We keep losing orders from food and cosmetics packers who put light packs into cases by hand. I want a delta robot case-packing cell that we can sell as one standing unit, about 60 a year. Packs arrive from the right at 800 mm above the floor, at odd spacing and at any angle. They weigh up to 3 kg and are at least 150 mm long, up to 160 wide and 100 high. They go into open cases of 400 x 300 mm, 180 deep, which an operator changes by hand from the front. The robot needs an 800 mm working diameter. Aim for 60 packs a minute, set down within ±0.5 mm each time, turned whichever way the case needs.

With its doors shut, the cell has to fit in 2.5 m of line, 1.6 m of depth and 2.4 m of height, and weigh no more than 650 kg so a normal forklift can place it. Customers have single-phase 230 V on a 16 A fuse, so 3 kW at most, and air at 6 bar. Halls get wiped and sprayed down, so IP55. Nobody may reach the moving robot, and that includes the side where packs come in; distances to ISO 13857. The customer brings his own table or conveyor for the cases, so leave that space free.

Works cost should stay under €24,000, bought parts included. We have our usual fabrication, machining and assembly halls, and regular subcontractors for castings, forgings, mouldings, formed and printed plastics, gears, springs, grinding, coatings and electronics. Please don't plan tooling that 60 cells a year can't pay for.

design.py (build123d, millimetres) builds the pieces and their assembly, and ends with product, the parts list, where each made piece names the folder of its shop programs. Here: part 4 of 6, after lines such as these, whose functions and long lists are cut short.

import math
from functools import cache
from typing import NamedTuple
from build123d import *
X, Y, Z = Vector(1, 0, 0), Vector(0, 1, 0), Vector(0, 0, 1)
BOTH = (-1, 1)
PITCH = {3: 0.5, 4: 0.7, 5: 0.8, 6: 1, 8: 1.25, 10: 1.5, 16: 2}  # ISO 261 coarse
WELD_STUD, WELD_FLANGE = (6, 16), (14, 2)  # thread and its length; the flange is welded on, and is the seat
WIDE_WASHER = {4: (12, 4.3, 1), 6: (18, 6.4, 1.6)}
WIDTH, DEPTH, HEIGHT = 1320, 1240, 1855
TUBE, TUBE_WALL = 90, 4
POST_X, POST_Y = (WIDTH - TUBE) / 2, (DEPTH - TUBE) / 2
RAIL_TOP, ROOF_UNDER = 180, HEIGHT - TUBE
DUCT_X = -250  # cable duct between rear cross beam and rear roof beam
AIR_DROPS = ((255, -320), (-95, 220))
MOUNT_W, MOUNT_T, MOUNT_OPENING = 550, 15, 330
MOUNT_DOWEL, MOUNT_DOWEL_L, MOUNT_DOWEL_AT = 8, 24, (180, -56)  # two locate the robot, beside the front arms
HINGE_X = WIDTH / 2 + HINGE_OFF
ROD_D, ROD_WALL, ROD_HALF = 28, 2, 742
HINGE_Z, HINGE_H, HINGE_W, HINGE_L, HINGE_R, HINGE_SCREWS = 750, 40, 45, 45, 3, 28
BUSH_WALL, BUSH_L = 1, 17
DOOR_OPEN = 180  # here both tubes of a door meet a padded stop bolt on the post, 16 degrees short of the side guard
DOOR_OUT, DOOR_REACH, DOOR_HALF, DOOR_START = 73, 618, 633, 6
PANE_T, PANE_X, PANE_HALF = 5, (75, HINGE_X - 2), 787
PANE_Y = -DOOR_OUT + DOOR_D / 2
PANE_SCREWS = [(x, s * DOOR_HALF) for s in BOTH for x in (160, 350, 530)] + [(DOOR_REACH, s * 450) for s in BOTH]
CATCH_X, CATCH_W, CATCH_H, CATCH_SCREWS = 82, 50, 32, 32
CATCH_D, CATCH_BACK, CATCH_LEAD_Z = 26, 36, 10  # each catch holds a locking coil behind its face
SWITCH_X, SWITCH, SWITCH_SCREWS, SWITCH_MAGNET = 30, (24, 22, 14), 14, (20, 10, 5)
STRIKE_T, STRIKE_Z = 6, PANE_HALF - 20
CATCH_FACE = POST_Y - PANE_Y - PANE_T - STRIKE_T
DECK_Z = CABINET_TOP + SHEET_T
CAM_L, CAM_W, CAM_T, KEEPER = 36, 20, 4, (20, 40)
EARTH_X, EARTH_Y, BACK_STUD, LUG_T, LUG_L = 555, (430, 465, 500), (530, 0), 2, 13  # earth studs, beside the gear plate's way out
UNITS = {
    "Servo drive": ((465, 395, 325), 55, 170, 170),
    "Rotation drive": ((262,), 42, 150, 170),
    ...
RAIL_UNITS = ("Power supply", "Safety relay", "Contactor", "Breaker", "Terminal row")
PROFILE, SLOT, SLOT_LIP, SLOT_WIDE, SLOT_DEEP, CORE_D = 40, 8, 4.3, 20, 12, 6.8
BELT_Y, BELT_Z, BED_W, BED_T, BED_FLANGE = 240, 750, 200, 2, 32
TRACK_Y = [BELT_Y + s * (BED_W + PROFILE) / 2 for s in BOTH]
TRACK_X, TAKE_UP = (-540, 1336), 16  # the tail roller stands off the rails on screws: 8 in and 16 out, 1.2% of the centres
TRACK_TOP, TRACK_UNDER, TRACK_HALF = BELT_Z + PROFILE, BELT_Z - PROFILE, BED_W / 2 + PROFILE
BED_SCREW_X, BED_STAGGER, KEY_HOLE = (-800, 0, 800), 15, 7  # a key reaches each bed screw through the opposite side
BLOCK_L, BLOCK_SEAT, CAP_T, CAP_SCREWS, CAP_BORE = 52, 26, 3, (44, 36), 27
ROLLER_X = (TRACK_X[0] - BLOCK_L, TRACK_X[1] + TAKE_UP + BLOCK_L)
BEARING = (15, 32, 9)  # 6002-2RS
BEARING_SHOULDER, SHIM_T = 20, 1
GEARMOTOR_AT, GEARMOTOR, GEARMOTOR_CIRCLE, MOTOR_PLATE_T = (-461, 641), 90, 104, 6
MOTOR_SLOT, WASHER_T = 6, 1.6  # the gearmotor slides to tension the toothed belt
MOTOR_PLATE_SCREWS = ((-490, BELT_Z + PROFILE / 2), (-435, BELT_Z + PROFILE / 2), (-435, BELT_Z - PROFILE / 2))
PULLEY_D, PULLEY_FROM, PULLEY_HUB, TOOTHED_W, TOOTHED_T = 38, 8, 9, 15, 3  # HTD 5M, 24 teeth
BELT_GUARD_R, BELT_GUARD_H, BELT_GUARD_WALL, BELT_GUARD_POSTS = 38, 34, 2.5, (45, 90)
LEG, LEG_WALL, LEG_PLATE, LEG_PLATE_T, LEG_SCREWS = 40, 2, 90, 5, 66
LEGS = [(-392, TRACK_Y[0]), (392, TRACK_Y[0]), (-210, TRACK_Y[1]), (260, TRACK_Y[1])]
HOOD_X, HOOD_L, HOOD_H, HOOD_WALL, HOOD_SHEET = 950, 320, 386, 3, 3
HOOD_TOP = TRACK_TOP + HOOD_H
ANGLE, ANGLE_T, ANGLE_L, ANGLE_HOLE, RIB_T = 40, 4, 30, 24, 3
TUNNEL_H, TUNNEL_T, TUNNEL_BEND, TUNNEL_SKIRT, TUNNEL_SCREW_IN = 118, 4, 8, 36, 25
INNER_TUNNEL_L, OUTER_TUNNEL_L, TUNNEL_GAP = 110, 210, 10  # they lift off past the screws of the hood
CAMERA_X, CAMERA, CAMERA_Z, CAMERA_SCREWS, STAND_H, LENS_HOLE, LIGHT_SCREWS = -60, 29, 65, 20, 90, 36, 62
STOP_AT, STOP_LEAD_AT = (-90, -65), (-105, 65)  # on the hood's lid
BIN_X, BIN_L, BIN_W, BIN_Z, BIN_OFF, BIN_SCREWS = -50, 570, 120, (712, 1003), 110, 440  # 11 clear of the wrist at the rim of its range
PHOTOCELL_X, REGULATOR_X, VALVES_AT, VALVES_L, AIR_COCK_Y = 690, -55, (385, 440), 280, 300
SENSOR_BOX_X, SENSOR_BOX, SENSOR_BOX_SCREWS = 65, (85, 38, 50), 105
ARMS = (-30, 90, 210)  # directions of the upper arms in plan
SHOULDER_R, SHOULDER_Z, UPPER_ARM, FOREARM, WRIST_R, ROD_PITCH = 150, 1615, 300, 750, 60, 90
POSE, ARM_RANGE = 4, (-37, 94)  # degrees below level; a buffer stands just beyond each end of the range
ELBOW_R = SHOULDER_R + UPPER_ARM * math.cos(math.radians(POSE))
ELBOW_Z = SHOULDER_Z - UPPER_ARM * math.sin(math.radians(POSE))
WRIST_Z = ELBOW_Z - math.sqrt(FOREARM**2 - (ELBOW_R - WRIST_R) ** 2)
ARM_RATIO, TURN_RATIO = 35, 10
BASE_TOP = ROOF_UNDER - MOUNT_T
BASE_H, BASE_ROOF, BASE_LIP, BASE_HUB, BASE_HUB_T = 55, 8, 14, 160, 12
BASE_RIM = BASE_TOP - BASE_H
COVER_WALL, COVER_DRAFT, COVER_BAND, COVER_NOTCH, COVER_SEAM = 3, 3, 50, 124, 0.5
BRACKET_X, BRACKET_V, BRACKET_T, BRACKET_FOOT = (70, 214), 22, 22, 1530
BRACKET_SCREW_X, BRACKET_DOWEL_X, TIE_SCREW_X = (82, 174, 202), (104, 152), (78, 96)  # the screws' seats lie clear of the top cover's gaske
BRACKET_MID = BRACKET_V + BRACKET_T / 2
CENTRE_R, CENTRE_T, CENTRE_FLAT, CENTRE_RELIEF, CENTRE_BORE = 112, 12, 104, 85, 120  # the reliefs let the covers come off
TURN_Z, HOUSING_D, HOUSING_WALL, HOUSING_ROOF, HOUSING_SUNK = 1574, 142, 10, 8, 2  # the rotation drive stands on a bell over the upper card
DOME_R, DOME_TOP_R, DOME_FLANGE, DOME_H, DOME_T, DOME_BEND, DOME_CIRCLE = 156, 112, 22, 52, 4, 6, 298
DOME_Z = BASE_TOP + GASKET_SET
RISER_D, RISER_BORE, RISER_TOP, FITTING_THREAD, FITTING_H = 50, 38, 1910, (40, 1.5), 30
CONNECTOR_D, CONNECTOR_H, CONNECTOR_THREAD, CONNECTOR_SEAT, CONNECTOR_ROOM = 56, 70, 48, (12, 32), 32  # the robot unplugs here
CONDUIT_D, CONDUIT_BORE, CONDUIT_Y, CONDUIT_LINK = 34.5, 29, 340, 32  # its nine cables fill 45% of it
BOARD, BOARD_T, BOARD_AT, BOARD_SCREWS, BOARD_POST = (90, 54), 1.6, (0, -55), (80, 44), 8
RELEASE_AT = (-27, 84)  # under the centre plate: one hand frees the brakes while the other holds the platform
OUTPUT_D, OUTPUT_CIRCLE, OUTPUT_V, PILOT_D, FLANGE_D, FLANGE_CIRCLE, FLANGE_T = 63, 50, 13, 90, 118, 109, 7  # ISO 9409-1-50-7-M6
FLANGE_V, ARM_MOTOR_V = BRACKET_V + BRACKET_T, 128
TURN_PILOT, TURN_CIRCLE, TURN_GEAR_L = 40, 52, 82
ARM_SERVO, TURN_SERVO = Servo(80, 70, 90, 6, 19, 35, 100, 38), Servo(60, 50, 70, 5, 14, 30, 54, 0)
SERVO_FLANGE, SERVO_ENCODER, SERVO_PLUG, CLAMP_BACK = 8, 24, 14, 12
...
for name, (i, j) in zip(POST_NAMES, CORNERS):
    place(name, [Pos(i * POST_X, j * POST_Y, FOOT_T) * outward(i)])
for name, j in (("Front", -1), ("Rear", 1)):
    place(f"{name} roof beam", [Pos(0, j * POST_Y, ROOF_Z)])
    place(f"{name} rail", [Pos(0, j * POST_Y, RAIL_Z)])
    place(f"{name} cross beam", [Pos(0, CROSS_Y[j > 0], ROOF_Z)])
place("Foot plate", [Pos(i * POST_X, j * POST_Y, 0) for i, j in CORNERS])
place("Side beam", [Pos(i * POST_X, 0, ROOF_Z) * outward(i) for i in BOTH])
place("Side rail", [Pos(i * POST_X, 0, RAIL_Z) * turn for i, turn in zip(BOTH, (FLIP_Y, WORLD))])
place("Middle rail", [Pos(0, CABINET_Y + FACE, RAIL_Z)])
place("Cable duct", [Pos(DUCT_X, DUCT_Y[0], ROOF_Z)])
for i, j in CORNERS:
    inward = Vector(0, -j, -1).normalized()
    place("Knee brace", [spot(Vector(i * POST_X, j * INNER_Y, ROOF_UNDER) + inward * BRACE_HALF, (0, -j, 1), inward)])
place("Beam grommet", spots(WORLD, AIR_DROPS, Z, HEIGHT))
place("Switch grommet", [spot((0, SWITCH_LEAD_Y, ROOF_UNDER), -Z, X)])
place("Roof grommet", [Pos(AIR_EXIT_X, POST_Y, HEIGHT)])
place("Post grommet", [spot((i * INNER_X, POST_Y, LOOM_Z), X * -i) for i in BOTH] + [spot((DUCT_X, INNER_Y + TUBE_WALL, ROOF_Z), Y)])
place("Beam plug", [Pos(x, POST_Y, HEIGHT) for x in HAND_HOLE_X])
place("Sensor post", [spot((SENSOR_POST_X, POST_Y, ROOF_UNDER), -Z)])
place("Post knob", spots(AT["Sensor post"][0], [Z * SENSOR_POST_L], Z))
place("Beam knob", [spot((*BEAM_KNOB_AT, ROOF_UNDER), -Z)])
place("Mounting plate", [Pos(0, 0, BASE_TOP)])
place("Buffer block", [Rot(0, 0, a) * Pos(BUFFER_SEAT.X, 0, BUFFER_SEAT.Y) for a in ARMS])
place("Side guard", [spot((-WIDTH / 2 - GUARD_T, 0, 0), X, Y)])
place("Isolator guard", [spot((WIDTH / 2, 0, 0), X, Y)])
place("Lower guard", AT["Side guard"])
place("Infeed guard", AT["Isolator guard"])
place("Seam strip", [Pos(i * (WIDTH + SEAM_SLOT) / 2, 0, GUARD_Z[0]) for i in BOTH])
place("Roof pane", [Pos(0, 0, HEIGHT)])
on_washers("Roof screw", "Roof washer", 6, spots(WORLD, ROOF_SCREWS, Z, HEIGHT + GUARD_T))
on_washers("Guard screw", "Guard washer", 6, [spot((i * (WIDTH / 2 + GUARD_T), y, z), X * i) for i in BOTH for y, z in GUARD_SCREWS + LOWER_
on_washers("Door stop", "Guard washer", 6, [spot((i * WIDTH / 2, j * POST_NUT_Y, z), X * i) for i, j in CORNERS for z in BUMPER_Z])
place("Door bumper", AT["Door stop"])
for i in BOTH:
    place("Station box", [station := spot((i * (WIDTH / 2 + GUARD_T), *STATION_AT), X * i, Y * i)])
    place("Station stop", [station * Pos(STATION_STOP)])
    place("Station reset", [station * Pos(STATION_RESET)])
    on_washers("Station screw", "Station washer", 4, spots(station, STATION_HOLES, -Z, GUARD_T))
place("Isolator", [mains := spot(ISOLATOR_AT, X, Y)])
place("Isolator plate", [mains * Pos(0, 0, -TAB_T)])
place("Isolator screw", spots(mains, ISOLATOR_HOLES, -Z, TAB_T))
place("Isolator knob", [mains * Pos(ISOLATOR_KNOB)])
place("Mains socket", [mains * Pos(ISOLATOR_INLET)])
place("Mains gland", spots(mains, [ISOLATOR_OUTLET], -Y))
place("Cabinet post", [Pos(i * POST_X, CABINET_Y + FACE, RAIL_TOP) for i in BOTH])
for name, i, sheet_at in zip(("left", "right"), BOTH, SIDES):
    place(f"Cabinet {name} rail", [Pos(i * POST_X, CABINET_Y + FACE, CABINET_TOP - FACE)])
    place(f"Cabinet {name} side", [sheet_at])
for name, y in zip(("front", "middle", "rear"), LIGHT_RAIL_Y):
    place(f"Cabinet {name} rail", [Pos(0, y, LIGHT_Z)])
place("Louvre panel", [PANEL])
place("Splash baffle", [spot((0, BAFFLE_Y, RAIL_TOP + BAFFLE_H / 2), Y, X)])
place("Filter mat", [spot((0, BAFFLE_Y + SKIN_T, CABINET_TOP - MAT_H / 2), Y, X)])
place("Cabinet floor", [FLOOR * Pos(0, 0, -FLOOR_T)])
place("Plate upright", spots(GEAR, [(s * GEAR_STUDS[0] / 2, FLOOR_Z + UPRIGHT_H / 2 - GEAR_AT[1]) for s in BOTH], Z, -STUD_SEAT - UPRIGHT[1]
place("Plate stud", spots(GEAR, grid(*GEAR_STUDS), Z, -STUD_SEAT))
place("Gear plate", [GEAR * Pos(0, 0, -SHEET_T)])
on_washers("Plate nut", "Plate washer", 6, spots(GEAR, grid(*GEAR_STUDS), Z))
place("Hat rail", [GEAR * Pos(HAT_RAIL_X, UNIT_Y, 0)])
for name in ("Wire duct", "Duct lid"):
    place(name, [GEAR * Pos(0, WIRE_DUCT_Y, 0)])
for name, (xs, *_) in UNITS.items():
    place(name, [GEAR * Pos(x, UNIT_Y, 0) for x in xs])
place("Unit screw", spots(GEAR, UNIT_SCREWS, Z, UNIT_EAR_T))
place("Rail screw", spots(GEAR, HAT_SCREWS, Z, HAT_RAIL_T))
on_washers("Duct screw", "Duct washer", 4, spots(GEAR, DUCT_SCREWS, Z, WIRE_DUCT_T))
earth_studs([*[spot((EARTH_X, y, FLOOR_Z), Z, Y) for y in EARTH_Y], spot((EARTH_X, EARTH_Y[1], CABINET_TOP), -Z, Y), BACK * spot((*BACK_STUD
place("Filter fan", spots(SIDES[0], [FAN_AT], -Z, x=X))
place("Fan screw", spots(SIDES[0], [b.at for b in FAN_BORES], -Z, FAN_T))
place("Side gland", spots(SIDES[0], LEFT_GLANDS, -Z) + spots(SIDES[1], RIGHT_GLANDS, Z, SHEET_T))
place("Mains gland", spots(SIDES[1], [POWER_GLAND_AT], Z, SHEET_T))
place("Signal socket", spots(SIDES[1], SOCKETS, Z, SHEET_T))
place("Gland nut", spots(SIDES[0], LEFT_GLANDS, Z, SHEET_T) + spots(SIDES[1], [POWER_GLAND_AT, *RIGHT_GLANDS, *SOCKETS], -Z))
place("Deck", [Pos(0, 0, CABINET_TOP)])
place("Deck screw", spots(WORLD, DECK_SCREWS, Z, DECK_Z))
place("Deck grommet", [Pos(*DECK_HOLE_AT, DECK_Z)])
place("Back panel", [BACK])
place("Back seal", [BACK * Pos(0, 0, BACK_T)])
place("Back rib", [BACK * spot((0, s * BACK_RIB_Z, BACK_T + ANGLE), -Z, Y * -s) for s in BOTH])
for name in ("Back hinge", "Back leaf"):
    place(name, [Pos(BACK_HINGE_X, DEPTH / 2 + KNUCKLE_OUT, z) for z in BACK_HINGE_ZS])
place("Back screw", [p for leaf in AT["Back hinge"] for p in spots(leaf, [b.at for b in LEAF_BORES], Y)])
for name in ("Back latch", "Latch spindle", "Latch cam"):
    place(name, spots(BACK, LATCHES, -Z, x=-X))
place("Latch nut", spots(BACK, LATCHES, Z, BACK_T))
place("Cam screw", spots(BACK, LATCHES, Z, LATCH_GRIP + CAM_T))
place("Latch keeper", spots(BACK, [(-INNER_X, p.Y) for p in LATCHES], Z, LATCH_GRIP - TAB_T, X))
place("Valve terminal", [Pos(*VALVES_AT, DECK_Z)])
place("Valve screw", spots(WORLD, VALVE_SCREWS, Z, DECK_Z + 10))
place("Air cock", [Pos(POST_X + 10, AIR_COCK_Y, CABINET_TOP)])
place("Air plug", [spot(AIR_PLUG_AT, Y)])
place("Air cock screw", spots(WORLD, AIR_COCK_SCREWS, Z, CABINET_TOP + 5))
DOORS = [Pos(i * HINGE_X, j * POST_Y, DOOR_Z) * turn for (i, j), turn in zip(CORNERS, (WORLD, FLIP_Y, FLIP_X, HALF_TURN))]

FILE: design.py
for (i, j), door in zip(CORNERS, DOORS):
    pane = door * Pos(0, PANE_Y + PANE_T / 2, 0) * spot((0, 0, 0), Y * i, X) * Pos(0, 0, -PANE_T / 2)
    strike = door * Pos(STRIKE_X, PANE_Y + PANE_T, i * STRIKE_Z) * spot((0, 0, 0), Y, X)
    catch = Pos(i * CATCH_X, j * CATCH_FACE, ROOF_UNDER if j > 0 else RAIL_TOP) * (FLIP_X if j > 0 else WORLD)
    blocks = [Pos(i * HINGE_X, j * POST_Y, z) * outward(-i) for z in HINGE_ZS]
    place("Door frame", [door])
    place("Door grip", [door * Pos(DOOR_REACH, -DOOR_OUT, 0)])
    place("Hinge rod", [door * Pos(0, 0, -ROD_HALF)])
    place("Door pivot", [Pos(point(door)) * spot(Z * s * ROD_HALF, Z * s) for s in BOTH])
    place("Door pane", [pane])
    on_washers("Pane screw", "Pane washer", 4, spots(door, [(x, PANE_Y + PANE_T, z) for x, z in PANE_SCREWS], Y))
    place("Door strike", [strike])
    on_washers("Strike screw", "Pane washer", 4, spots(strike, [b.at for b in STRIKE_BORES], -Z, STRIKE_T + PANE_T))
    place("Door catch", [catch])
    place("Catch screw", spots(catch, [(s * CATCH_SCREWS / 2, CATCH_BACK) for s in BOTH], Z, 4))
    place("Door switch", [switch := spot((i * SWITCH_X, j * (DEPTH - SWITCH[1]) / 2, ROOF_UNDER), -Z, X * j)])
    place("Switch screw", spots(switch, [X * s * SWITCH_SCREWS / 2 for s in BOTH], Z, SWITCH[2]))
    place("Switch magnet", [spot((i * SWITCH_X, j * (CATCH_FACE + STRIKE_T), ROOF_UNDER - SWITCH[2] / 2), Y * -j, X)])
    place("Hinge block", blocks)
    place("Hinge bush", [b * spot(Z * -s * HINGE_H / 2, Z * s) for s, b in zip(BOTH, blocks)])
    place("Hinge screw", [p for b in blocks for p in spots(b, [h.at for h in HINGE_BORES[1:]], -X)])

# Conveyor
TRACK_MID = sum(TRACK_X) / 2
ENDS = [spot((x, BELT_Y + j * TRACK_HALF, BELT_Z), Y * j, X * i) for i, x in zip(BOTH, ROLLER_X) for j in BOTH]
DRIVE = ENDS[1]
ROLLERS = [spot((x, BELT_Y, BELT_Z), Y, -X) for x in ROLLER_X]
PULLEYS = [DRIVE * Pos(p + Z * PULLEY_FROM) for p in (Vector(), GEARMOTOR_XY)]
SLOT_NUTS = {}


def slot_screws(name, points, out, lift):
    """Screws into nuts in the rails' slots; the points lie on the rails' faces."""
    first = len(AT.get("Slot nut", []))
    place(name, spots(WORLD, points, out, lift))
    place("Slot nut", spots(WORLD, points, out, x=X))
    for k, p in enumerate(points):
        SLOT_NUTS.setdefault(int(Vector(p).Y > BELT_Y), []).append(first + k + 1)


place("Conveyor rail", [Pos(TRACK_MID, y, BELT_Z) for y in TRACK_Y])
place("Slider bed", [Pos(TRACK_MID, BELT_Y, TRACK_TOP - BED_T)])
for j in BOTH:
    slot_screws("Bed screw", [(TRACK_MID + x + j * BED_STAGGER, BELT_Y + j * BED_W / 2, BELT_Z + PROFILE / 2) for x in BED_SCREW_X], Y * -j, BED_T)
place("End block", ENDS)
for name, pair in (("Block bolt", ENDS[:2]), ("Take-up screw", ENDS[2:])):
    place(name, [p for end in pair for p in spots(end, BLOCK_BOLTS, X)])
place("Take-up nut", [screw * Pos(0, 0, -BLOCK_SEAT - BLOCK_L - back) for back in (4, TAKE_UP) for screw in AT["Take-up screw"]])
for name in ("Roller bearing inner", "Roller bearing outer"):
    place(name, [end * Pos(0, 0, -BEARING[2] - SHIM_T) for end in ENDS])
place("Bearing shim", [end * Pos(0, 0, -SHIM_T) for end in ENDS])
place("Encoder cap", ENDS[:1])
place("Bearing cap", ENDS[2:])
for end, lift in zip(ENDS, (CAP_T + 1, MOTOR_PLATE_T, CAP_T, CAP_T)):
    place("Cap screw", spots(end, grid(*CAP_SCREWS), Z, lift))
place("Head roller", ROLLERS[:1])
place("Tail roller", ROLLERS[1:])
place("Head shaft", ROLLERS[:1])
place("Tail shaft", ROLLERS[1:])
place("Roller hub", [roller * spot(Z * s * HUB_FROM, Z * s) for roller in ROLLERS for s in BOTH])
place("Belt", [spot((ROLLER_X[0], BELT_Y, BELT_Z), -Y, X)])
place("Belt encoder", [ENDS[0] * Pos(0, 0, CAP_T)])
place("Encoder hub", [ENDS[0] * Pos(0, 0, CAP_T + 1)])
place("Encoder screw", spots(AT["Encoder hub"][0], [ENCODER_HUB_BORES[0].at], -Y, -0.02))
place("Motor plate", [DRIVE])
slot_screws("Motor plate screw", [(x, BELT_Y + TRACK_HALF, z) for x, z in MOTOR_PLATE_SCREWS], Y, MOTOR_PLATE_T)
place("Gearmotor", [DRIVE * Pos(GEARMOTOR_XY)])
place("Gearmotor shaft", AT["Gearmotor"])
place("Motor gland", spots(AT["Gearmotor"][0], [MOTOR_ENTRY], -X))
place("Gearmotor washer", spots(DRIVE, GEARMOTOR_SCREWS, Z, MOTOR_PLATE_T))
place("Gearmotor screw", spots(DRIVE, GEARMOTOR_SCREWS, Z, MOTOR_PLATE_T + WASHER_T))
place("Pulley", PULLEYS)
place("Pulley key", PULLEYS)
place("Pulley screw", [p for pulley in PULLEYS for p in spots(pulley, [PULLEY_BORES[0].at], X, -0.5)])
place("Toothed belt", [PULLEYS[0] * Pos(0, 0, PULLEY_HUB + (TOOTHED_W + 3) / 2) * Rot(0, 0, DRIVE_ANGLE)])
place("Belt guard", [DRIVE * Pos(0, 0, MOTOR_PLATE_T) * Rot(0, 0, DRIVE_ANGLE)])
on_washers("Belt guard screw", "Belt guard washer", 4, spots(DRIVE, GUARD_POSTS, Z, MOTOR_PLATE_T + BELT_GUARD_H))
place("Conveyor leg", [Pos(x, y, DECK_Z + LEG_PLATE_T) for x, y in LEGS])
place("Leg plate", [Pos(x, y, z) for x, y in LEGS for z in (DECK_Z, TRACK_UNDER - LEG_PLATE_T)])
place("Foot bolt", spots(WORLD, LEG_BOLTS, Z, DECK_Z + LEG_PLATE_T))
slot_screws("Leg bolt", [(*p, TRACK_UNDER) for p in LEG_BOLTS], -Z, LEG_PLATE_T)
place("Photocell", [Pos(PHOTOCELL_X, TRACK_Y[0], TRACK_TOP)])
slot_screws("Photocell screw", [point(AT["Photocell"][0])], Z, 2)
place("Sensor box", [Pos(SENSOR_BOX_X, TRACK_Y[0], TRACK_UNDER)])
slot_screws("Sensor box screw", [point(AT["Sensor box"][0], p) for p in SENSOR_BOX_EARS], -Z, 2)
place("Regulator", [Pos(REGULATOR_X + 32, TRACK_Y[1], TRACK_UNDER)])
slot_screws("Regulator screw", [point(AT["Regulator"][0])], -Z, 2)

# Hood and bin
HOOD = Pos(HOOD_X, BELT_Y, TRACK_TOP + HOOD_H / 2)
LID = Pos(HOOD_X, BELT_Y, HOOD_TOP)
HOOD_IN = Vector(HOOD_L / 2, TRACK_HALF, HOOD_H / 2) - Vector(1, 1, 1) * HOOD_HALF
BIN = Pos(BIN_X, BELT_Y + TRACK_HALF + BIN_SPACER[2] + BIN_W / 2, BIN_Z[0])
place("Hood upright", [HOOD * Pos(i * HOOD_IN.X, j * HOOD_IN.Y, 0) * turn for (i, j), turn in zip(CORNERS, (HALF_TURN, FLIP_X, FLIP_Y, WORLD))])
place("Hood rail", [HOOD * Pos(0, j * HOOD_IN.Y, k * HOOD_IN.Z) * turn for (k, j), turn in zip(CORNERS, (FLIP_X, HALF_TURN, FLIP_Y, WORLD))])
place("Hood cross rail", [HOOD * Pos(i * HOOD_IN.X, 0, HOOD_IN.Z) * outward(i) for i in BOTH])
place("Hood foot", [Pos(HOOD_X + i * HOOD_L / 2, TRACK_Y[j > 0], TRACK_TOP) * outward(i) for i, j in CORNERS])
place("Foot rib", [foot * spot(Y * y, -Y, X) for foot in AT["Hood foot"] for y in (-ANGLE_L / 2, ANGLE_L / 2 + RIB_T)])
slot_screws("Hood foot screw", [point(foot, X * ANGLE_HOLE) for foot in AT["Hood foot"]], Z, ANGLE_T)
place("Hood side", [HOOD * spot(Y * j * TRACK_HALF, Y * j, X * -j) for j in BOTH])
place("Hood end", [HOOD * spot(X * i * HOOD_L / 2, X * i, Y * i) for i in BOTH])
place("Hood lid", [LID])
place("Lid grommet", spots(LID, [LIGHT_LEAD_AT, STOP_LEAD_AT], Z, HOOD_SHEET))
place("Stop button", spots(LID, [STOP_AT], Z, HOOD_SHEET))
place("Switch nut", spots(LID, [STOP_AT], -Z))
for name, points in (("Hood side", SIDE_PANEL_SCREWS), ("Hood end", END_PANEL_SCREWS)):
    on_washers("Hood screw", "Hood washer", 4, [p for panel in AT[name] for p in spots(panel, points, Z, HOOD_SHEET)])
place("Hood screw", spots(LID, LID_SCREW_AT, Z, HOOD_SHEET))
place("Ring light", [LID * Pos(CAMERA_X, 0, 0)])
place("Light screw", spots(LID, LIGHT_SCREW_AT, Z, HOOD_SHEET))
place("Camera", [LID * Pos(CAMERA_X, 0, HOOD_SHEET)])
place("Camera stand", [LID * Pos(STAND_X, 0, HOOD_SHEET)])
place("Stand screw", spots(LID, STAND_SCREW_AT, Z, HOOD_SHEET + ANGLE_T))
place("Camera screw", spots(AT["Camera stand"][0], [b.at for b in STAND_BORES[2:]], X))
for name, i, length in (("Inner tunnel", -1, INNER_TUNNEL_L), ("Outer tunnel", 1, OUTER_TUNNEL_L)):
    place(name, [roof := Pos(HOOD_X + i * ((HOOD_L + length) / 2 + TUNNEL_GAP), BELT_Y, TRACK_TOP + TUNNEL_H)])
    for j in BOTH:
        seats = [point(roof, (x, j * TRACK_HALF, TUNNEL_HOLE_Z)) for x in tunnel_holes(length)]
        place("Tunnel washer", spots(WORLD, seats, Y * j, TUNNEL_T))
        slot_screws("Tunnel screw", seats, Y * j, TUNNEL_T + WIDE_WASHER[6][2])
place("Bin wall", [BIN, BIN * HALF_TURN])
place("Bin floor", [BIN * Pos(0, 0, 3)])
BIN_SEATS = [(BIN_X + x, BELT_Y + TRACK_HALF, BIN_Z[0] + z) for x, z in BIN_HOLES]
place("Bin spacer", spots(WORLD, BIN_SEATS, Y))
slot_screws("Bin screw", BIN_SEATS, Y, BIN_OFF)

# Rivet nuts
for name, d, hosts in (
    ("Frame nut", 6, (*POST_NAMES, "Side beam", "Front roof beam", "Rear roof beam", "Side rail", "Cabinet left rail", "Cabinet right rail")),
    ("Deck nut", 6, ("Cabinet front rail", "Cabinet middle rail", "Cabinet rear rail")),
    ("Hood nut", 4, ("Hood upright", "Hood rail", "Hood cross rail")),
):
    for host in hosts:
        rivet_nuts(name, host, MEMBERS[host].bores, d)
rivet_nuts("Deck nut", "Deck", DECK_BORES, 6)
rivet_nuts("Hood nut", "Hood lid", LID_BORES, 4)
rivet_nuts("Door nut", "Door frame", DOOR_BORES, 4)

# Robot: base
BASE, ROOF, CENTRE, TURN = Pos(0, 0, BASE_RIM), Pos(0, 0, BASE_TOP), Pos(0, 0, BRACKET_FOOT), Pos(0, 0, TURN_Z)
place("Base", [BASE])
place("Mounting bolt", spots(ROOF, MOUNT_BOLTS, Z, MOUNT_T))
place("Mounting dowel", spots(ROOF, MOUNT_DOWELS, Z, -MOUNT_DOWEL_L / 2))
place("Bracket screw", spots(ROOF, BRACKET_SCREWS, Z, -BRACKET_SINK))
place("Bracket dowel", spots(BASE, thrice([(x, -BRACKET_MID) for x in BRACKET_DOWEL_X]), Z, -BRACKET_DOWEL[1] / 2))
place("Centre plate", [CENTRE * Pos(0, 0, -CENTRE_T)])
place("Tie screw", spots(CENTRE, TIE_SCREWS, -Z, CENTRE_T))
place("Turn housing", [Pos(0, 0, HOUSING_FOOT)])
place("Housing screw", spots(CENTRE, HOUSING_SCREWS, -Z, CENTRE_T))
place("Turn reducer screw", spots(TURN, TURN_SCREWS, -Z, HOUSING_ROOF))
place("Arm buffer", [host * spot(b.at, -b.along) for name, bores in (("Centre plate", CENTRE_EDGE_BORES), ("Buffer block", BUFFER_BLOCK_BORES)) for host in AT[name] for b in bores])
place("Air bulkhead", spots(ROOF, AIR_DROPS, -Z))
place("Cover gasket", [ROOF])
place("Top cover", [Pos(0, 0, DOME_Z + DOME_H) * FLIP_X])
place("Top cover screw", spots(WORLD, DOME_SCREWS, Z, DOME_Z + DOME_T))
place("Riser", [Pos(0, 0, RISER_FOOT)])
place("Release button", spots(CENTRE, [RELEASE_AT], -Z, CENTRE_T))
place("Button nut", spots(CENTRE, [RELEASE_AT], Z))
for name in ("Loom socket", "Loom plug"):
    place(name, [Pos(0, 0, RISER_TOP)])
place("Conduit fitting", [Pos(0, 0, RISER_TOP + CONNECTOR_H), Pos(DUCT_X, CONDUIT_Y, HEIGHT)])
place("Conduit", [Pos(CONDUIT_PATH[0])])
place("Lobe grommet", [ROOF * Pos(p) * Rot(0, 0, a) for p, a in zip(LEAD_HOLES, (*ARMS, 180))])
place("Board pillar", spots(ROOF, BOARD_POSTS, Z))
place("Brake board", [ROOF * Pos(*BOARD_AT, BOARD_POST)])
place("Board screw", spots(ROOF, BOARD_POSTS, Z, BOARD_POST + BOARD_T))


def place_servo(kind, servo, flange, hub_turn=WORLD):
    hub = flange * hub_turn
    for part in ("motor", "rotor", "encoder", *["brake"] * bool(servo.brake_l)):
        place(f"{kind} {part}", [flange])
    place(f"{kind} reducer input", [hub])
    place(f"{kind} motor screw", spots(flange, ring(servo.circle, 4, 45), Z, SERVO_FLANGE))
    place("Hub screw", spots(hub, [(clamp_offset(servo), 6, -CLAMP_BACK)], Y))
    place("Hub plug", spots(hub, [(clamp_offset(servo), servo.size / 2 + 3, -CLAMP_BACK)], Y))


# Robot: arms. A shoulder has x outward, y up and z along its motor; a rod has z toward the platform and x toward its twin
SHOULDERS = [Rot(0, 0, a) * Pos(SHOULDER_R, 0, SHOULDER_Z) * Rot(90, 0, 0) for a in ARMS]
RODS = []

for a, shoulder in zip(ARMS, SHOULDERS):
    side, arm = Rot(0, 0, a), shoulder * Rot(0, 0, -POSE)
    place("Drive bracket", [shoulder * Pos(0, 0, BRACKET_V)])
    for name in ("Arm reducer", "Output seal", "Output bearing inner", "Output bearing outer"):
        place(name, [shoulder * HALF_TURN])  # the hole over the clamping screw looks down
    place("Arm reducer screw", spots(shoulder, FLANGE_SCREWS, Z, FLANGE_V + FLANGE_T))
    place_servo("Arm", ARM_SERVO, shoulder * Pos(0, 0, ARM_MOTOR_V), HALF_TURN)
    place("Drive cover", [cover := side * BASE * Pos(0, 0, -COVER_SEAM)])
    place("Cover screw", [cover * spot(at, way) for at, way in cover_screws()])
    for name in ("Arm reducer output", "Arm inner half", "Arm outer half"):
        place(name, [arm])
    place("Arm screw", spots(arm, HUB_SCREWS, -Z, ARM_HALF - HEAD_SINK))
    place("Arm dowel", spots(arm, [HUB_DOWEL], Z, -ARM_DOWEL_OUT))
    place("Elbow sleeve", [arm * Pos(UPPER_ARM, 0, 0)])
    for s in BOTH:
        elbow, wrist = Vector(ELBOW_R, s * ROD_PITCH / 2, ELBOW_Z), Vector(WRIST_R, s * ROD_PITCH / 2, WRIST_Z)
        RODS.append(rod := side * spot(elbow, wrist - elbow, Y * -s))
        sockets = [rod, rod * Pos(0, 0, FOREARM) * FLIP_X]
        place("Ball stud", spots(side, [elbow, wrist], Y * -s, x=X))
        place("Rod socket", sockets)
        place("Cup liner", [socket * Rot(0, 90, 0) for socket in sockets])
        place("Spring pin", [socket * spot(Z * SPRING_AT, Y) for socket in sockets])
        place("Forearm tube", [rod * Pos(0, 0, SHANK_L)])
    place("Rod spring", spots(RODS[-2], [(0, s * SPRING_OFF, z) for z in (SPRING_AT, FOREARM - SPRING_AT) for s in BOTH], X, -SPRING_GROOVE_D / 2))
place("Tube clip", [RODS[k] * Pos(0, 0, z) * HALF_TURN for k, z in zip(CLIPPED, CLIP_AT)])

# Robot: rotation drive, shaft, platform and tool
UPPER, LOWER, WRIST, BAR = Pos(0, 0, UPPER_CROSS_Z), Pos(0, 0, LOWER_CROSS_Z), Pos(0, 0, WRIST_Z), Pos(0, 0, BAR_Z - BAR_T)
TOOL = WRIST * Pos(0, 0, TOOL_FACE)
place("Turn reducer", [TURN])
place("Turn reducer output", [TURN])
place_servo("Turn", TURN_SERVO, TURN * Pos(0, 0, TURN_GEAR_L))
place("Yoke", [UPPER, UPPER * Rot(180, 0, 90), LOWER * Rot(0, 0, 90), LOWER * FLIP_X])
place("Cross", [UPPER, LOWER])
place("Yoke pin", [yoke * spot((-YOKE_D / 2, 0, YOKE_PIN), X) for yoke in AT["Yoke"]])
place("Shaft head", [UPPER * Pos(0, 0, -YOKE_L)])
place("Guide tube", spots(UPPER, GUIDES, Z, -GUIDE_END))
place("Guide block", [UPPER * Pos(0, 0, -GUIDE_END)])
place("Slide pad", [UPPER * Pos(0, 0, z) for z in (SLIDE_T - GUIDE_END, -YOKE_L - HEAD_T - SLIDE_PAD)])
place("Guide bush", AT["Guide block"])
place("Slider block", [LOWER * Pos(0, 0, MAST_END - SLIDE_T)])
place("Slider bush", spots(LOWER, GUIDES, Z, MAST_END - SLIDE_T))
place("Centre tube", [LOWER * Pos(0, 0, YOKE_L + PLUG_COLLAR)])
place("Shaft plug", [LOWER * Pos(0, 0, YOKE_L)])
place("Platform", [WRIST])
place("Spindle", [WRIST])
for name in ("Spindle bearing inner", "Spindle bearing outer"):
    place(name, [WRIST * Pos(0, 0, SPINDLE_SEAT + k * BEARING[2]) for k in range(2)])
place("Bearing retainer", [WRIST * Pos(0, 0, PLATFORM_T / 2)])
place("Retainer screw", spots(WRIST, RETAINER_SCREWS, Z, PLATFORM_T / 2 + RETAINER_T))
place("Spindle spacer", AT["Bearing retainer"])
place("Tool stem", [TOOL])
place("Tool screw", spots(TOOL, TOOL_SCREWS, -Z, STEM_FLANGE_T))
place("Tool dowel", spots(TOOL, [TOOL_DOWEL], Z, -STEM_DOWEL[1] / 2))
place("Cup bar", [BAR])
place("Bar screw", spots(BAR, BAR_SCREWS, -Z))
for name, z in (("Cup holder", 0), ("Suction cup", 0), ("Cup nut", BAR_T), ("Tube elbow", HOLDER_TOP)):
    place(name, [BAR * Pos(p + Z * z) * outward(s) for s, p in zip(BOTH, CUPS)])


# ================================================================ The product
STAINLESS = ("stainless steel 304", "stainless steel")
TURNED_STEEL = ("stainless steel 303", "stainless steel")
HARD_STEEL = ("stainless steel 420", "stainless steel")
MAGNETIC = ("stainless steel 430", "stainless steel")
SPRING_STEEL = ("stainless steel 304", "stainless steel")
PROFILES = ("aluminium 6063-T6", "aluminium")
BRIGHT = ("aluminium 6061-T6", "aluminium")
BRIGHT_SHEET = ("aluminium 5052-H32", "aluminium")
BLACK_ALLOY = ("aluminium 6061-T6", "#1e1e20 anodised aluminium")
RED_CASTING = ("aluminium A356", "#b5202e paint")
RED_PLATE = ("aluminium 6061-T6", "#b5202e paint")
BLACK_STEEL = ("steel DC01", "#303034 paint")
GALVANISED = ("galvanised steel DX51D", "zinc steel")
BLACK_TUBE = ("mild steel S235", "#303034 paint")
BLACK_SHEET = ("acrylic", "black plastic")
BLACK_PRINT = ("PA12", "black plastic")
WHITE_ABS = ("ABS", "white plastic")
CLEAR_PC = ("PC", "clear")
CLEAR_PET = ("PET", "clear")
ACETAL = ("acetal (POM)", "white plastic")
EPDM = ("rubber EPDM", "black rubber")
NBR = ("rubber NBR", "black rubber")
CIRCUIT = ("FR4", "green")
ARM_MOTOR = "AC servo motor 230 V 750 W, 2.4 Nm, 3000 rpm, with 24 V brake and absolute encoder, IP65"
TURN_MOTOR = "AC servo motor 230 V 200 W, 0.64 Nm, 3000 rpm, with absolute encoder, IP65"
ARM_GEAR = "planetary reducer size 90, flange output, ratio 35, 140 Nm, IP65"
TURN_GEAR = "planetary reducer size 60, ratio 10, 18 Nm, IP65"
BELT_MOTOR = "gear motor 230 V 60 W, 90 rpm, 5 Nm"
BELT_ENCODER = "hollow-shaft incremental encoder 24 V, 1000 pulses"
JOINT = "universal joint DIN 808 14 x 28 x 60"
STATION_UNIT = "control station 24 V with emergency stop and reset button, IP65"
STOP_BOLT = "stop bolt M6 with a 3 mm polyurethane face"
CABINET_HINGE = "stainless offset hinge 60 x 50, 180 degrees, one leaf to weld on"
QUARTER_TURN = "quarter-turn latch IP65, 8 mm square key, 22 mm mount"


def made(name, material, finish, **more):
    return {"folder": name.lower().replace(" ", "_"), "material": material, "finish": finish, **more}


def bought(name, finish, grams, **more):
    return {"bought": name, "finish": finish, "grams": grams, **more}


def rivet_nut(d, grip):
    return bought(f"closed-end countersunk rivet nut M{d}", "stainless steel", 0.14 * d * d, material="stainless steel 304", set=True, threads=threads(nut_thread(d, grip)))


def weld_stud():
    return bought("flanged weld stud M6 x 16, A2", "stainless steel", 6, material="stainless steel 304", threads=male(WELD_STUD[0], WELD_FLANGE[1], WELD_FLANGE[1] + WELD_STUD[1]))


def standard(name, finish="stainless steel"):
    return {"bought": name, "finish": finish}


def xyz(v):
    return [round(c, 4) + 0.0 for c in Vector(v)]


def threads(bores):
    return [{"male": False, "d": b.d, "pitch": b.pitch, "from": xyz(b.at), "to": xyz(b.at + b.along * b.depth)} for b in bores]


def male(d, z0, z1, pitch=0):
    return [{"male": True, "d": d, "pitch": pitch or PITCH[d], "from": [0, 0, z0], "to": [0, 0, z1]}]


def of(name, *numbers):
    """The names of these copies of a piece, or of all."""
    return [f"{name}-{n}" for n in numbers or range(1, len(AT[name]) + 1)]


def every(*names):
    return [copy for name in names for copy in of(name)]


def share(k, parts, *names):
    """The copies that belong to the k-th of some like assemblies."""
    return [copy for name in names for size in [len(AT[name]) // parts] for copy in of(name)[k * size : (k + 1) * size]]


def where(copy):
    name, _, number = copy.rpartition("-")
    return AT[name][int(number) - 1]


def join(kind, firsts, seconds):
    """Joins two lists in step; the shorter one's copies each take an equal share of the longer one's."""
    count = max(len(firsts), len(seconds))
    return [[firsts[k * len(firsts) // count], seconds[k * len(seconds) // count], kind] for k in range(count)]


def put(copies, way=None, travel=60, **more):
    return [{"put": copies, **({} if way is None else {"from": xyz(way), "travel": travel}), **more}]


def singly(copies, way, travel=60):
    return [step for copy in copies for step in put([copy], way, travel)]


def drive_in(copies, travel=30, local=Z):
    """Puts each copy in along its own axis, those of one direction together."""
    ways = {}
    for copy in copies:
        ways.setdefault(tuple(xyz(way_of(where(copy), local))), []).append(copy)
    return [step for way, some in ways.items() for step in put(some, way, travel)]


def group(name, *steps):
    return [{"group": name, "steps": [s for some in steps for s in some]}]


def hinge(name, on, moves, at, axis, **more):
    return {"name": name, "type": "hinge", "on": on, "moves": moves, "at": xyz(at), "axis": xyz(axis), **more}


POSTS = every(*POST_NAMES)
LEFT_POSTS, RIGHT_POSTS, REAR_POSTS = POSTS[::2], POSTS[1::2], POSTS[2:]
CABINET_SIDE_RAILS = every("Cabinet left rail", "Cabinet right rail")
CABINET_SIDES = every("Cabinet left side", "Cabinet right side")
ELBOW_STUDS, WRIST_STUDS = of("Ball stud")[::2], of("Ball stud")[1::2]
ROD_NAMES = [f"rod {k + 1}{s}" for k in range(3) for s in "ab"]
DOOR_NAMES = ["front left door", "front right door", "rear left door", "rear right door"]
LATCH_NAMES = ["lower latch", "upper latch"]
EARTH_PARTS = ("Earth stud", "Earth lug", "Earth nut")

BODIES = {"frame": []}
for k in range(3):
    BODIES[f"arm {k + 1}"] = share(k, 3, "Arm reducer output", "Output bearing inner", "Arm inner half", "Arm outer half", "Arm screw", "Arm dowel", "Elbow sleeve") + ELBOW_STUDS[2 * k : 2 * k + 2]
    BODIES[f"rotor {k + 1}"] = share(k, 3, "Arm rotor", "Arm reducer input") + of("Hub screw", k + 1)
for k, name in enumerate(ROD_NAMES):
    BODIES[name] = share(k, 6, "Forearm tube", "Rod socket", "Cup liner", "Spring pin")
for n, k in enumerate(CLIPPED):
    BODIES[ROD_NAMES[k]] += of("Tube clip", n + 1)
for k, name in enumerate(DOOR_NAMES):
    BODIES[name] = share(k, 4, "Door frame", "Door grip", "Hinge rod", "Door pivot", "Door nut", "Door pane", "Pane washer", "Pane screw", "Door strike", "Strike screw", "Switch magnet")
for k, name in enumerate(LATCH_NAMES):
    BODIES[name] = share(k, 2, "Latch spindle", "Latch cam", "Cam screw")
BODIES |= {
    "cabinet door": every("Back panel", "Back rib", "Back seal", "Back leaf", "Back latch", "Latch nut") + [of(name)[-1] for name in EARTH_PARTS],
    "platform": every("Platform", "Spindle bearing outer", "Bearing retainer", "Retainer screw") + WRIST_STUDS,
    "turn rotor": every("Turn rotor", "Turn reducer input") + of("Hub screw", 4),
    "drive yoke": ["Turn reducer output-1", "Yoke-1", "Yoke pin-1"],
    "upper cross": ["Cross-1"],
    "upper shaft": ["Yoke-2", "Yoke pin-2", *every("Shaft head", "Guide tube", "Guide block", "Guide bush", "Slide pad")],
    "lower shaft": ["Yoke-3", "Yoke pin-3", *every("Shaft plug", "Centre tube", "Slider block", "Slider bush")],
    "lower cross": ["Cross-2"],
    "tool": ["Yoke-4", "Yoke pin-4", *every("Spindle", "Spindle bearing inner", "Spindle spacer", "Tool stem", "Tool screw", "Tool dowel", "Cup bar", "Bar screw", "Cup holder", "Suction cup", "Cup nut", "Tube elbow")],
    "belt motor": ["Gearmotor shaft-1", "Pulley-2", "Pulley key-2", "Pulley screw-2"],
    "head roller": ["Head roller-1", "Head shaft-1", *of("Roller hub", 1, 2), "Pulley-1", "Pulley key-1", "Pulley screw-1", "Encoder hub-1", "Encoder screw-1", *of("Roller bearing inner", 1, 2)],
    "tail roller": ["Tail roller-1", "Tail shaft-1", *of("Roller hub", 3, 4), *of("Roller bearing inner", 3, 4)],
}

# The frame's beams and rails are welded all round their ends; the seams, the mitres too, are ground flush before it is passivated
# Studs are drawn-arc welded, all else TIG; arms, rods and shaft are bonded with epoxy in a jig. The screws and studs of drives, arms, platform and tool get threadlocker
JOINS = [
    *SET_IN,
    *join("weld", POSTS, of("Foot plate")),
    *join("weld", POSTS, every("Front roof beam", "Rear roof beam")),
    *join("weld", POSTS, every("Front rail", "Rear rail")),
    *[j for name in ("Side beam", "Side rail") for j in join("weld", LEFT_POSTS + RIGHT_POSTS, of(name))],
    *join("weld", POSTS, of("Knee brace")),
    *join("weld", of("Side beam") * 2, of("Knee brace")),
    *join("weld", of("Side beam") * 4, every("Front roof beam", "Front cross beam", "Rear cross beam", "Rear roof beam")),
    *join("weld", of("Cable duct"), every("Rear cross beam", "Rear roof beam")),
    *join("weld", of("Mounting plate"), every("Front cross beam", "Rear cross beam")),
    *join("weld", of("Buffer block"), of("Mounting plate")),
    *join("weld", of("Side rail"), of("Middle rail")),
    *join("weld", of("Side rail"), of("Cabinet post")),
    *join("weld", CABINET_SIDE_RAILS * 2, of("Cabinet post") + REAR_POSTS),
    *join("weld", of("Cabinet post"), of("Cabinet front rail")),
    *join("weld", CABINET_SIDE_RAILS, of("Cabinet middle rail")),
    *join("weld", REAR_POSTS, of("Cabinet rear rail")),
    *join("weld", CABINET_SIDES * 4, of("Cabinet post") + REAR_POSTS + of("Side rail") + CABINET_SIDE_RAILS),
    *join("weld", of("Cabinet floor"), every("Middle rail", "Rear rail", "Side rail")),
    *join("weld", of("Louvre panel"), every("Middle rail", "Cabinet front rail")),
    *join("weld", of("Splash baffle"), every("Middle rail", "Cabinet post")),
    *join("glue", of("Filter mat"), of("Splash baffle")),  # on self-adhesive hook tape
    *join("glue", of("Back seal"), of("Back panel")),
    *join("weld", every("Back rib", "Back leaf"), of("Back panel")),
    *join("weld", of("Latch keeper"), of("Rear left post")),
    *join("weld", of("Earth stud"), of("Cabinet floor") * len(EARTH_Y) + every("Deck", "Back panel")),
    *join("weld", of("Plate upright") * 2, every("Cabinet floor", "Cabinet middle rail")),
    *join("weld", of("Plate stud"), of("Plate upright")),
    *join("snap", every(*RAIL_UNITS), of("Hat rail")),
    *join("snap", of("Duct lid"), of("Wire duct")),
    *join("weld", of("Isolator plate"), of("Front right post")),
    *join("press", of("Isolator knob"), of("Isolator")),  # a screw under its cap holds it too
    *join("snap", of("Deck grommet"), of("Deck")),
    *join("snap", of("Lid grommet"), of("Hood lid")),
    *join("snap", of("Lobe grommet"), of("Base")),
    *join("snap", every("Roof grommet", "Switch grommet", "Beam plug"), of("Rear roof beam")),
    *join("snap", of("Beam grommet"), every("Front cross beam", "Rear cross beam")),
    *join("snap", of("Post grommet"), REAR_POSTS + of("Rear roof beam")),
    *join("glue", of("Seam strip"), every("Side guard", "Isolator guard")),  # with neutral silicone
    *join("glue", of("Switch magnet"), of("Door pane")),
    *join("weld", of("Door frame") * 2, every("Hinge rod", "Door grip")),
    *join("weld", of("Hinge rod"), of("Door pivot")),
    *join("press", of("Hinge bush"), of("Hinge block")),
    *join("glue", of("Door bumper"), of("Door stop")),  # as bought
    *join("weld", of("Conveyor leg"), of("Leg plate")),
    *join("press", of("Roller hub"), every("Head roller", "Tail roller")),
    *[j for name in ("Roller hub", "Roller bearing inner") for j in join("press", of(name), every("Head shaft", "Tail shaft"))],
    *join("weld", of("Hood upright", 1, 2, 1, 2, 3, 4, 3, 4), of("Hood rail")),
    *join("weld", of("Hood upright", 1, 3, 2, 4), of("Hood cross rail")),
    *join("weld", of("Hood upright"), of("Hood foot")),
    *join("weld", of("Hood foot"), of("Foot rib")),
    *join("weld", of("Bin wall", 1, 1, 2), ["Bin wall-2", "Bin floor-1", "Bin floor-1"]),
    *join("weld", of("Bin spacer"), of("Bin wall", 1)),
    *join("weld", of("Riser"), of("Top cover")),
    *join("snap", of("Conduit fitting"), of("Conduit")),
    *join("press", of("Output seal"), of("Arm reducer")),
    *join("weld", of("Sensor post"), of("Rear roof beam")),
    *join("press", of("Bracket dowel"), of("Drive bracket")),
    *join("press", of("Mounting dowel"), of("Mounting plate")),
    *join("clamp", every("Arm reducer input", "Turn reducer input"), every("Arm rotor", "Turn rotor")),
    *join("glue", of("Arm inner half"), of("Arm outer half")),
    *join("glue", of("Rod socket"), of("Forearm tube")),
    *join("press", of("Cup liner"), of("Rod socket")),
    *join("press", of("Spring pin"), of("Rod socket")),
    *join("clamp", of("Tube clip"), of("Forearm tube", *[k + 1 for k in CLIPPED])),
    *join("press", of("Yoke pin"), every("Turn reducer output", "Shaft head", "Shaft plug", "Spindle")),

    *join("glue", of("Guide tube") * 2, every("Shaft head", "Guide block")),
    *join("glue", of("Centre tube"), every("Shaft plug", "Slider block")),
    *join("glue", of("Slide pad"), every("Guide block", "Shaft head")),
    *join("snap", of("Guide bush"), of("Guide block")),
    *join("snap", of("Slider bush"), of("Slider block")),
    *join("press", of("Spindle bearing inner"), of("Spindle")),
    *join("press", of("Tool dowel"), of("Spindle")),
    *join("press", of("Suction cup"), of("Cup holder")),
]

SWING, PITCHING, CARDAN = 35, 60, 44
JOINTS, LOOPS, COUPLES, DRIVES = [], [], [], []
# A shoulder's range is that of its own arm, as far as it turns with the rods off; the work takes -36 to 68 of it.
# Together the arms are bounded by the controller, and 15 beyond its limits by the shaft's pads
for k, shoulder in enumerate(SHOULDERS):
    n, axis = k + 1, way_of(shoulder, -Z)
    JOINTS += [hinge(f"shoulder {n}", "frame", f"arm {n}", point(shoulder), axis, range=[a - POSE for a in ARM_RANGE]), hinge(f"motor {n}", "frame", f"rotor {n}", point(shoulder, Z * ARM_MOTOR_V), axis)]
    COUPLES.append({"follows": f"motor {n}", "drive": f"shoulder {n}", "ratio": ARM_RATIO, "between": [f"Arm reducer input-{n}", f"Arm reducer output-{n}"], "unit": True})
    DRIVES.append({"joint": f"shoulder {n}", "by": [f"Arm motor-{n}", f"Arm rotor-{n}"], "rated": 79, "peak": 200, "speed": 510, "brake": True})
for k, (name, rod) in enumerate(zip(ROD_NAMES, RODS)):
    ball = {"type": "ball", "axis": xyz(way_of(rod, X)), "range": {"tilt": [-SWING, SWING], "lean": [-SWING, SWING], "turn": [-PITCHING, PITCHING]}}
    JOINTS.append({"name": f"elbow {name[4:]}", "on": f"arm {k // 2 + 1}", "moves": name, "at": xyz(point(rod)), **ball})
    if k:
        LOOPS.append({"between": [name, "platform"], "type": "ball", "at": xyz(point(rod, Z * FOREARM)), "axis": ball["axis"]})
    else:
        JOINTS.append({"name": "wrist", "on": name, "moves": "platform", "at": xyz(point(rod, Z * FOREARM)), **ball})
SLIDE_RANGE = [MAST_END + BUSH_WALL + SLIDE_PAD + HEAD_T + YOKE_L - SHAFT_L, GUIDE_END + MAST_END - 2 * SLIDE_T - SLIDE_PAD - BUSH_WALL - SHAFT_L]
JOINTS += [
    hinge("rotation", "frame", "drive yoke", point(TURN), Z, range=[-360, 360]),
    hinge("turn motor", "frame", "turn rotor", point(TURN, Z * TURN_GEAR_L), Z),
    hinge("upper cardan x", "drive yoke", "upper cross", point(UPPER), X, range=[-CARDAN, CARDAN]),
    hinge("upper cardan y", "upper cross", "upper shaft", point(UPPER), Y, range=[-CARDAN, CARDAN]),
    {"name": "telescope", "type": "slide", "on": "upper shaft", "moves": "lower shaft", "at": xyz(point(AT["Guide block"][0])), "axis": xyz(-Z), "range": SLIDE_RANGE},
    hinge("lower cardan y", "lower shaft", "lower cross", point(LOWER), Y, range=[-CARDAN, CARDAN]),
    hinge("lower cardan x", "lower cross", "tool", point(LOWER), X, range=[-CARDAN, CARDAN]),
    hinge("belt drive", "frame", "belt motor", point(PULLEYS[1]), -Y),
    hinge("head", "frame", "head roller", point(ROLLERS[0]), -Y),
    hinge("tail", "frame", "tail roller", point(ROLLERS[1]), -Y),
    *[hinge(name, "frame", name, point(door), way_of(door, -Z), range=[0, DOOR_OPEN]) for name, door in zip(DOOR_NAMES, DOORS)],
    hinge("cabinet door", "frame", "cabinet door", point(AT["Back hinge"][0]), -Z, range=[0, 180], after=dict.fromkeys(DOOR_NAMES[2:], DOOR_OPEN) | dict.fromkeys(LATCH_NAMES, 90)),
    *[hinge(name, "cabinet door", name, point(latch), Y, range=[0, 90], holds_by=[f"Latch cam-{k + 1}", f"Latch keeper-{k + 1}"]) for k, (name, latch) in enumerate(zip(LATCH_NAMES, AT["Back latch"]))],
]
LOOPS += [{"between": ["tool", "platform"], "at": xyz(point(bearing, Z * BEARING[2] / 2)), "axis": xyz(Z)} for bearing in AT["Spindle bearing inner"]]
COUPLES += [
    {"follows": "turn motor", "drive": "rotation", "ratio": TURN_RATIO, "between": ["Turn reducer input-1", "Turn reducer output-1"], "unit": True},
    {"follows": "head", "drive": "belt drive", "between": ["Pulley-1", "Pulley-2"], "belt": "Toothed belt-1"},
    {"follows": "tail", "drive": "head", "between": ["Tail roller-1", "Head roller-1"], "belt": "Belt-1"},
]
DRIVES += [
    {"joint": "rotation", "by": ["Turn motor-1", "Turn rotor-1"], "rated": 6, "peak": 18, "speed": 1800, "brake": False},
    {"joint": "belt drive", "by": ["Gearmotor-1", "Gearmotor shaft-1"], "rated": 5, "peak": 7, "speed": 540, "brake": False},
]
# Shut, each door is held by its catch's magnet
STOPS = [
    {"joint": "telescope", "at": SLIDE_RANGE[0], "between": ["Slider bush-1", "Slide pad-2"]},
    {"joint": "telescope", "at": SLIDE_RANGE[1], "between": ["Slider bush-1", "Slide pad-1"]},
    *[{"joint": name, "at": 0, "between": [f"Door strike-{k + 1}", f"Door catch-{k + 1}"]} for k, name in enumerate(DOOR_NAMES)],
    *[{"joint": name, "at": DOOR_OPEN, "between": [f"Door frame-{k + 1}", f"Door bumper-{2 * k + 1}"]} for k, name in enumerate(DOOR_NAMES)],
    {"joint": "cabinet door", "at": 180, "between": ["Back leaf-1", "Back hinge-1"]},
]
SPRINGS = [
    {"copy": copy, "from": [ROD_NAMES[k // 4 * 2], xyz(point(where(copy)))], "to": [ROD_NAMES[k // 4 * 2 + 1], xyz(point(where(copy), Z * SPRING_L))]} for k, copy in enumerate(of("Rod spring"))
]


def servo_steps(kind, k, count, hub, axis):
    """The motor of a reducer, whose shaft is clamped through the reducer's side hole."""
    parts = [name for name in (f"{kind} motor", f"{kind} rotor", f"{kind} brake", f"{kind} encoder") if name in AT]
    return [*put(share(k, count, *parts), axis, 60), *drive_in(share(k, count, f"{kind} motor screw"), 170), *drive_in(of("Hub screw", hub), 60), *drive_in(of("Hub plug", hub))]


def drive_steps(k):
    shoulder, n = SHOULDERS[k], k + 1
    axis = way_of(shoulder)
    studs = ELBOW_STUDS[2 * k : 2 * k + 2]
    arm = group(f"upper arm {n}", put(of("Arm inner half", n)), put(of("Elbow sleeve", n), -axis, 40), put(of("Arm outer half", n), -axis), drive_in(studs, local=-Z))
    return arm + group(
        f"drive {n}",
        put(of("Drive bracket", n)),
        put(share(k, 3, "Bracket dowel"), Z, 20),
        put(share(k, 3, "Arm reducer", "Arm reducer output", "Arm reducer input", "Output bearing inner", "Output bearing outer"), axis),
        put(of("Output seal", n), -axis, 30),
        drive_in(share(k, 3, "Arm reducer screw"), 110),
        servo_steps("Arm", k, 3, n, axis),
        put(of("Arm dowel", n), -axis, 30),
        put([f"@upper arm {n}"], -axis, 30),
        drive_in(share(k, 3, "Arm screw"), 45),
    )


def rod_steps(k):
    rod, sockets = RODS[k], share(k, 6, "Rod socket")
    return group(
        ROD_NAMES[k],
        put(of("Forearm tube", k + 1)),
        put(of("Tube clip", CLIPPED.index(k) + 1), way_of(rod), FOREARM / 2) if k in CLIPPED else [],
        drive_in(sockets, 40, -Z),
        put(share(k, 6, "Cup liner"), way_of(rod, X)),
        drive_in(share(k, 6, "Spring pin"), 45),
    ) + put([f"@{ROD_NAMES[k]}"], way_of(rod, -X), 20)


def door_steps(k):
    door, name, (i, j) = DOORS[k], DOOR_NAMES[k], CORNERS[k]
    out, steps = way_of(door, -Y), []
    for s, block, bush in zip(BOTH, share(k, 4, "Hinge block"), share(k, 4, "Hinge bush")):
        steps += group(f"{name} hinge {s + 3 >> 1}", put([block]), put([bush], Z * -s, 25))
    screws = share(k, 4, "Hinge screw")
    return [
        *steps,
        *group(
            name,
            put(of("Hinge rod", k + 1)),
            drive_in(share(k, 4, "Door pivot")),
            put(of("Door frame", k + 1), out),
            put(of("Door grip", k + 1), out),
            drive_in(share(k, 4, "Door nut")),
            put(of("Door pane", k + 1), -out),
            drive_in(share(k, 4, "Pane washer")),
            drive_in(share(k, 4, "Pane screw")),
            put(of("Door strike", k + 1), -out),
            drive_in(share(k, 4, "Strike screw")),
            drive_in(of("Switch magnet", k + 1)),
            put([f"@{name} hinge 1"], -Z, 40),
            put([f"@{name} hinge 2"], Z, 40),
        ),
        *put([f"@{name}"], out, 200),
        *drive_in(screws, 60),
    ]


def portal_steps(name, k):
    posts, feet = POSTS[2 * k : 2 * k + 2], share(k, 2, "Foot plate")
    return group(f"{name.lower()} portal", put(posts[:1]), put(of(f"{name} rail"), X), put(posts[1:], X), put(of(f"{name} roof beam"), Z, 120), put(feet, -Z))


FLOOR_EARTHS, DECK_EARTH, BACK_EARTH = ([of(name)[some] for name in EARTH_PARTS] for some in (slice(-2), slice(-2, -1), slice(-1, None)))
VALVE_NUTS, STAND_NUTS = of("Deck nut")[-2:], of("Hood nut")[-2:]


def in_turn(*lists):
    return [step for copies in lists for step in drive_in(copies)]


FRAME_STEPS = [
    *portal_steps("Front", 0),
    *portal_steps("Rear", 1),
    *put(["@front portal"]),
    *put(every("Side rail", "Side beam"), Y),
    *put(["@rear portal"], Y),
    *put(every("Front cross beam", "Rear cross beam", "Middle rail"), Z, 120),
    *put(of("Cable duct"), Z, 120),
    *put(of("Knee brace", 1, 3), -X, 120),
    *put(of("Knee brace", 2, 4), X, 120),
    *put(every("Mounting plate", "Sensor post"), -Z),
    *put(of("Buffer block"), -Z),
    *group("floor", put(of("Cabinet floor")), put(FLOOR_EARTHS[0], Z)),
    *put(["@floor"], Z),
    *[step for k in range(2) for step in group(f"upright {k + 1}", put(of("Plate upright", k + 1)), drive_in(share(k, 2, "Plate stud")))],
    *singly(["@upright 1", "@upright 2"], Z),
    *put(of("Latch keeper"), X),
    *put(of("Isolator plate"), Y),
    *put(of("Cabinet post"), -Y),
    *put(CABINET_SIDES[:1], -X),
    *put(CABINET_SIDES[1:], X),
    *put(CABINET_SIDE_RAILS, Z, 120),
    *put(of("Splash baffle"), Z, 400),
    *put(every("Cabinet front rail", "Cabinet middle rail", "Cabinet rear rail"), Z),
    *put(of("Louvre panel"), -Y),
]
CABINET_STEPS = [
    *drive_in(of("Frame nut") + of("Deck nut")[:-2]),
    *drive_in(every("Beam grommet", "Switch grommet", "Roof grommet") + of("Post grommet", 1, 2)),
    *put(of("Post grommet", 3), path=[[0, FACE, 0], [0, 0, TUBE]]),
    *drive_in(of("Beam plug")),
    *put(of("Filter mat"), Y, 30),
    *drive_in(every("Side gland", "Signal socket", "Filter fan") + of("Mains gland", 2), 70),
    *drive_in(of("Fan screw")),
    *put(of("Gland nut")[: len(LEFT_GLANDS)], path=[[75, 0, 0], [0, 0, 30], [120, 0, 0], [0, 0, 20]]),
    *put(of("Gland nut")[len(LEFT_GLANDS) :], path=[[-75, 0, 0], [0, 0, 30], [-120, 0, 0], [0, 0, 20]]),
    *drive_in(FLOOR_EARTHS[1], 420),
    *drive_in(FLOOR_EARTHS[2], 420),
    *group("deck", put(of("Deck")), in_turn(*DECK_EARTH, VALVE_NUTS)),
    *put(["@deck"], path=[[0, 0, 60], [0, -200, 0], [WIDTH + 100, 0, 0]]),
    *drive_in(every("Deck screw", "Deck grommet")),
    *put(every("Valve terminal", "Air cock"), Z),
    *drive_in(every("Valve screw", "Air cock screw"), 100),
]
ELECTRIC_STEPS = [
    *group(
        "gear plate",
        put(of("Gear plate")),
        drive_in(every("Hat rail", "Wire duct", *[name for name in UNITS if name not in RAIL_UNITS])),
        drive_in(of("Duct washer"), 70),
        drive_in(every("Unit screw", "Rail screw", "Duct screw"), 190),
        drive_in(every(*RAIL_UNITS, "Duct lid")),
    ),
    *put(["@gear plate"], Y, 320),
    *drive_in(of("Plate washer"), 300),
    *drive_in(of("Plate nut"), 300),
    *group(
        "back",
        put(of("Back panel")),
        put(of("Back rib") + BACK_EARTH[0], -Y),
        [step for k in range(2) for step in put(share(k, 2, "Back hinge", "Back leaf"), Y)],
        [step for k in range(2) for step in put(share(k, 2, "Back latch", "Latch spindle"), Y)],
        in_turn(of("Latch nut"), *BACK_EARTH[1:]),
        put(every("Latch cam", "Back seal"), -Y),
        drive_in(of("Cam screw")),
    ),
    *put(["@back"], path=[[KEEPER[0], 0, 0], [0, 120, 0]]),
    *drive_in(of("Back screw")),
    *group("isolator", put(of("Isolator")), drive_in(every("Isolator knob", "Mains socket") + of("Mains gland", 1), 45)),
    *put(["@isolator"], X),
    *drive_in(of("Isolator screw")),
]
ROBOT_STEPS = [
    *[step for k in range(3) for step in drive_steps(k)],
    *group(
        "turn drive",
        put(every("Turn reducer", "Turn reducer output", "Turn reducer input")),
        servo_steps("Turn", 0, 1, 4, Z),
        put(of("Turn housing"), -Z),
        drive_in(of("Turn reducer screw"), 60),
        put(of("Centre plate"), -Z),
        drive_in(of("Housing screw") + of("Arm buffer", 1, 2, 3)),
        drive_in(of("Release button"), 45),
        drive_in(of("Button nut"), 45),
    ),
    *group(
        "robot",
        put(of("Base")),
        singly([f"@drive {n}" for n in (1, 2, 3)], -Z, 200),
        drive_in(of("Bracket screw"), 70),
        put(["@turn drive"], -Z, 230),
        drive_in(of("Tie screw")),
        drive_in(every("Lobe grommet", "Board pillar")),
        put(of("Brake board"), Z),
        drive_in(of("Board screw")),
    ),
    *drive_in(of("Arm buffer", 4, 5, 6) + of("Air bulkhead")),
    *put(of("Mounting dowel"), -Z, 30),
    *put(["@robot"], path=[[0, 0, -120], [0, -1300, 0]]),
    *drive_in(of("Mounting bolt"), 50),
    *put(of("Cover gasket"), Z),
    *group("top", put(of("Top cover")), put(of("Riser"), Z), drive_in(of("Loom socket"))),
    *put(["@top"], path=[[0, 0, 6], [0, -5, 0], [0, 0, 120]]),  # in under the edge of the rear cross beam
    *drive_in(every("Top cover screw", "Loom plug")),
    *drive_in(of("Conduit fitting")),
    *put(of("Roof pane"), Z, 180),
    *in_turn(of("Roof washer"), of("Roof screw")),
    *put(of("Conduit"), Z, 40),
    *group(
        "shaft",
        put(of("Guide block")),
        put(of("Guide bush"), Z),
        put(of("Slide pad", 1), Z),
        put(of("Centre tube"), Z, 400),
        put(of("Guide tube"), Z),
        group("slider", put(of("Slider block")), put(of("Slider bush"), Z)),
        put(["@slider"], Z, 150),
        group("head", put(of("Shaft head")), put(of("Slide pad", 2), -Z)),
        put(["@head"], Z),
        put(of("Shaft plug"), -Z),
        put(["Yoke-1", "Cross-1", "Yoke-2"], Z),
        put(["Yoke-3", "Cross-2", "Yoke-4"], -Z),
        drive_in(of("Yoke pin", 2, 3), 35),
    ),
    *put(["@shaft"], -Z, 80),
    *drive_in(of("Yoke pin", 1), HOUSING_D / 2 + YOKE_D),
    *group(
        "wrist",
        put(of("Platform")),
        drive_in(WRIST_STUDS, 14, -Z),
        put(["Spindle bearing inner-1", "Spindle bearing outer-1"], Z),
        put(["Spindle bearing inner-2", "Spindle bearing outer-2"], Z),
        put(of("Bearing retainer"), Z),
        drive_in(of("Retainer screw")),
        put(of("Spindle"), -Z, 70),
        put(of("Spindle spacer"), Z),
        put(of("Tool dowel"), -Z),
    ),
    *put(["@wrist"], -Z, 40),
    *drive_in(of("Yoke pin", 4), 35),
    *[step for k in range(6) for step in rod_steps(k)],  # each pair is held on its balls until its springs are hooked in
    *[step for k, copy in enumerate(of("Rod spring")) for step in put([copy], way_of(RODS[k // 4 * 2], Y * BOTH[k % 2]), 15)],
    *put(of("Tool stem"), -Z, 20),
    *drive_in(of("Tool screw"), 20),
    *group("gripper", put(of("Cup bar")), put(of("Cup holder"), -Z), put(of("Cup nut"), Z), put(of("Tube elbow"), Z), put(of("Suction cup"), -Z)),
    *put(["@gripper"], -Z, 20),
    *drive_in(of("Bar screw")),
    *[step for copy, shoulder in zip(of("Drive cover"), SHOULDERS) for step in put([copy], path=[[0, 0, -BASE_LIP - 2], xyz(way_of(shoulder) * 60), [0, 0, -250]])],
    *drive_in(of("Cover screw"), 20),
]

CONVEYOR_STEPS = [
    *[step for k in range(2) for step in group(f"rail {k + 1}", put(of("Conveyor rail", k + 1)), [s for n in sorted(SLOT_NUTS[k], key=lambda n: -point(AT["Slot nut"][n - 1]).X) for s in put(of("Slot nut", n), -X, TRACK_L)])],
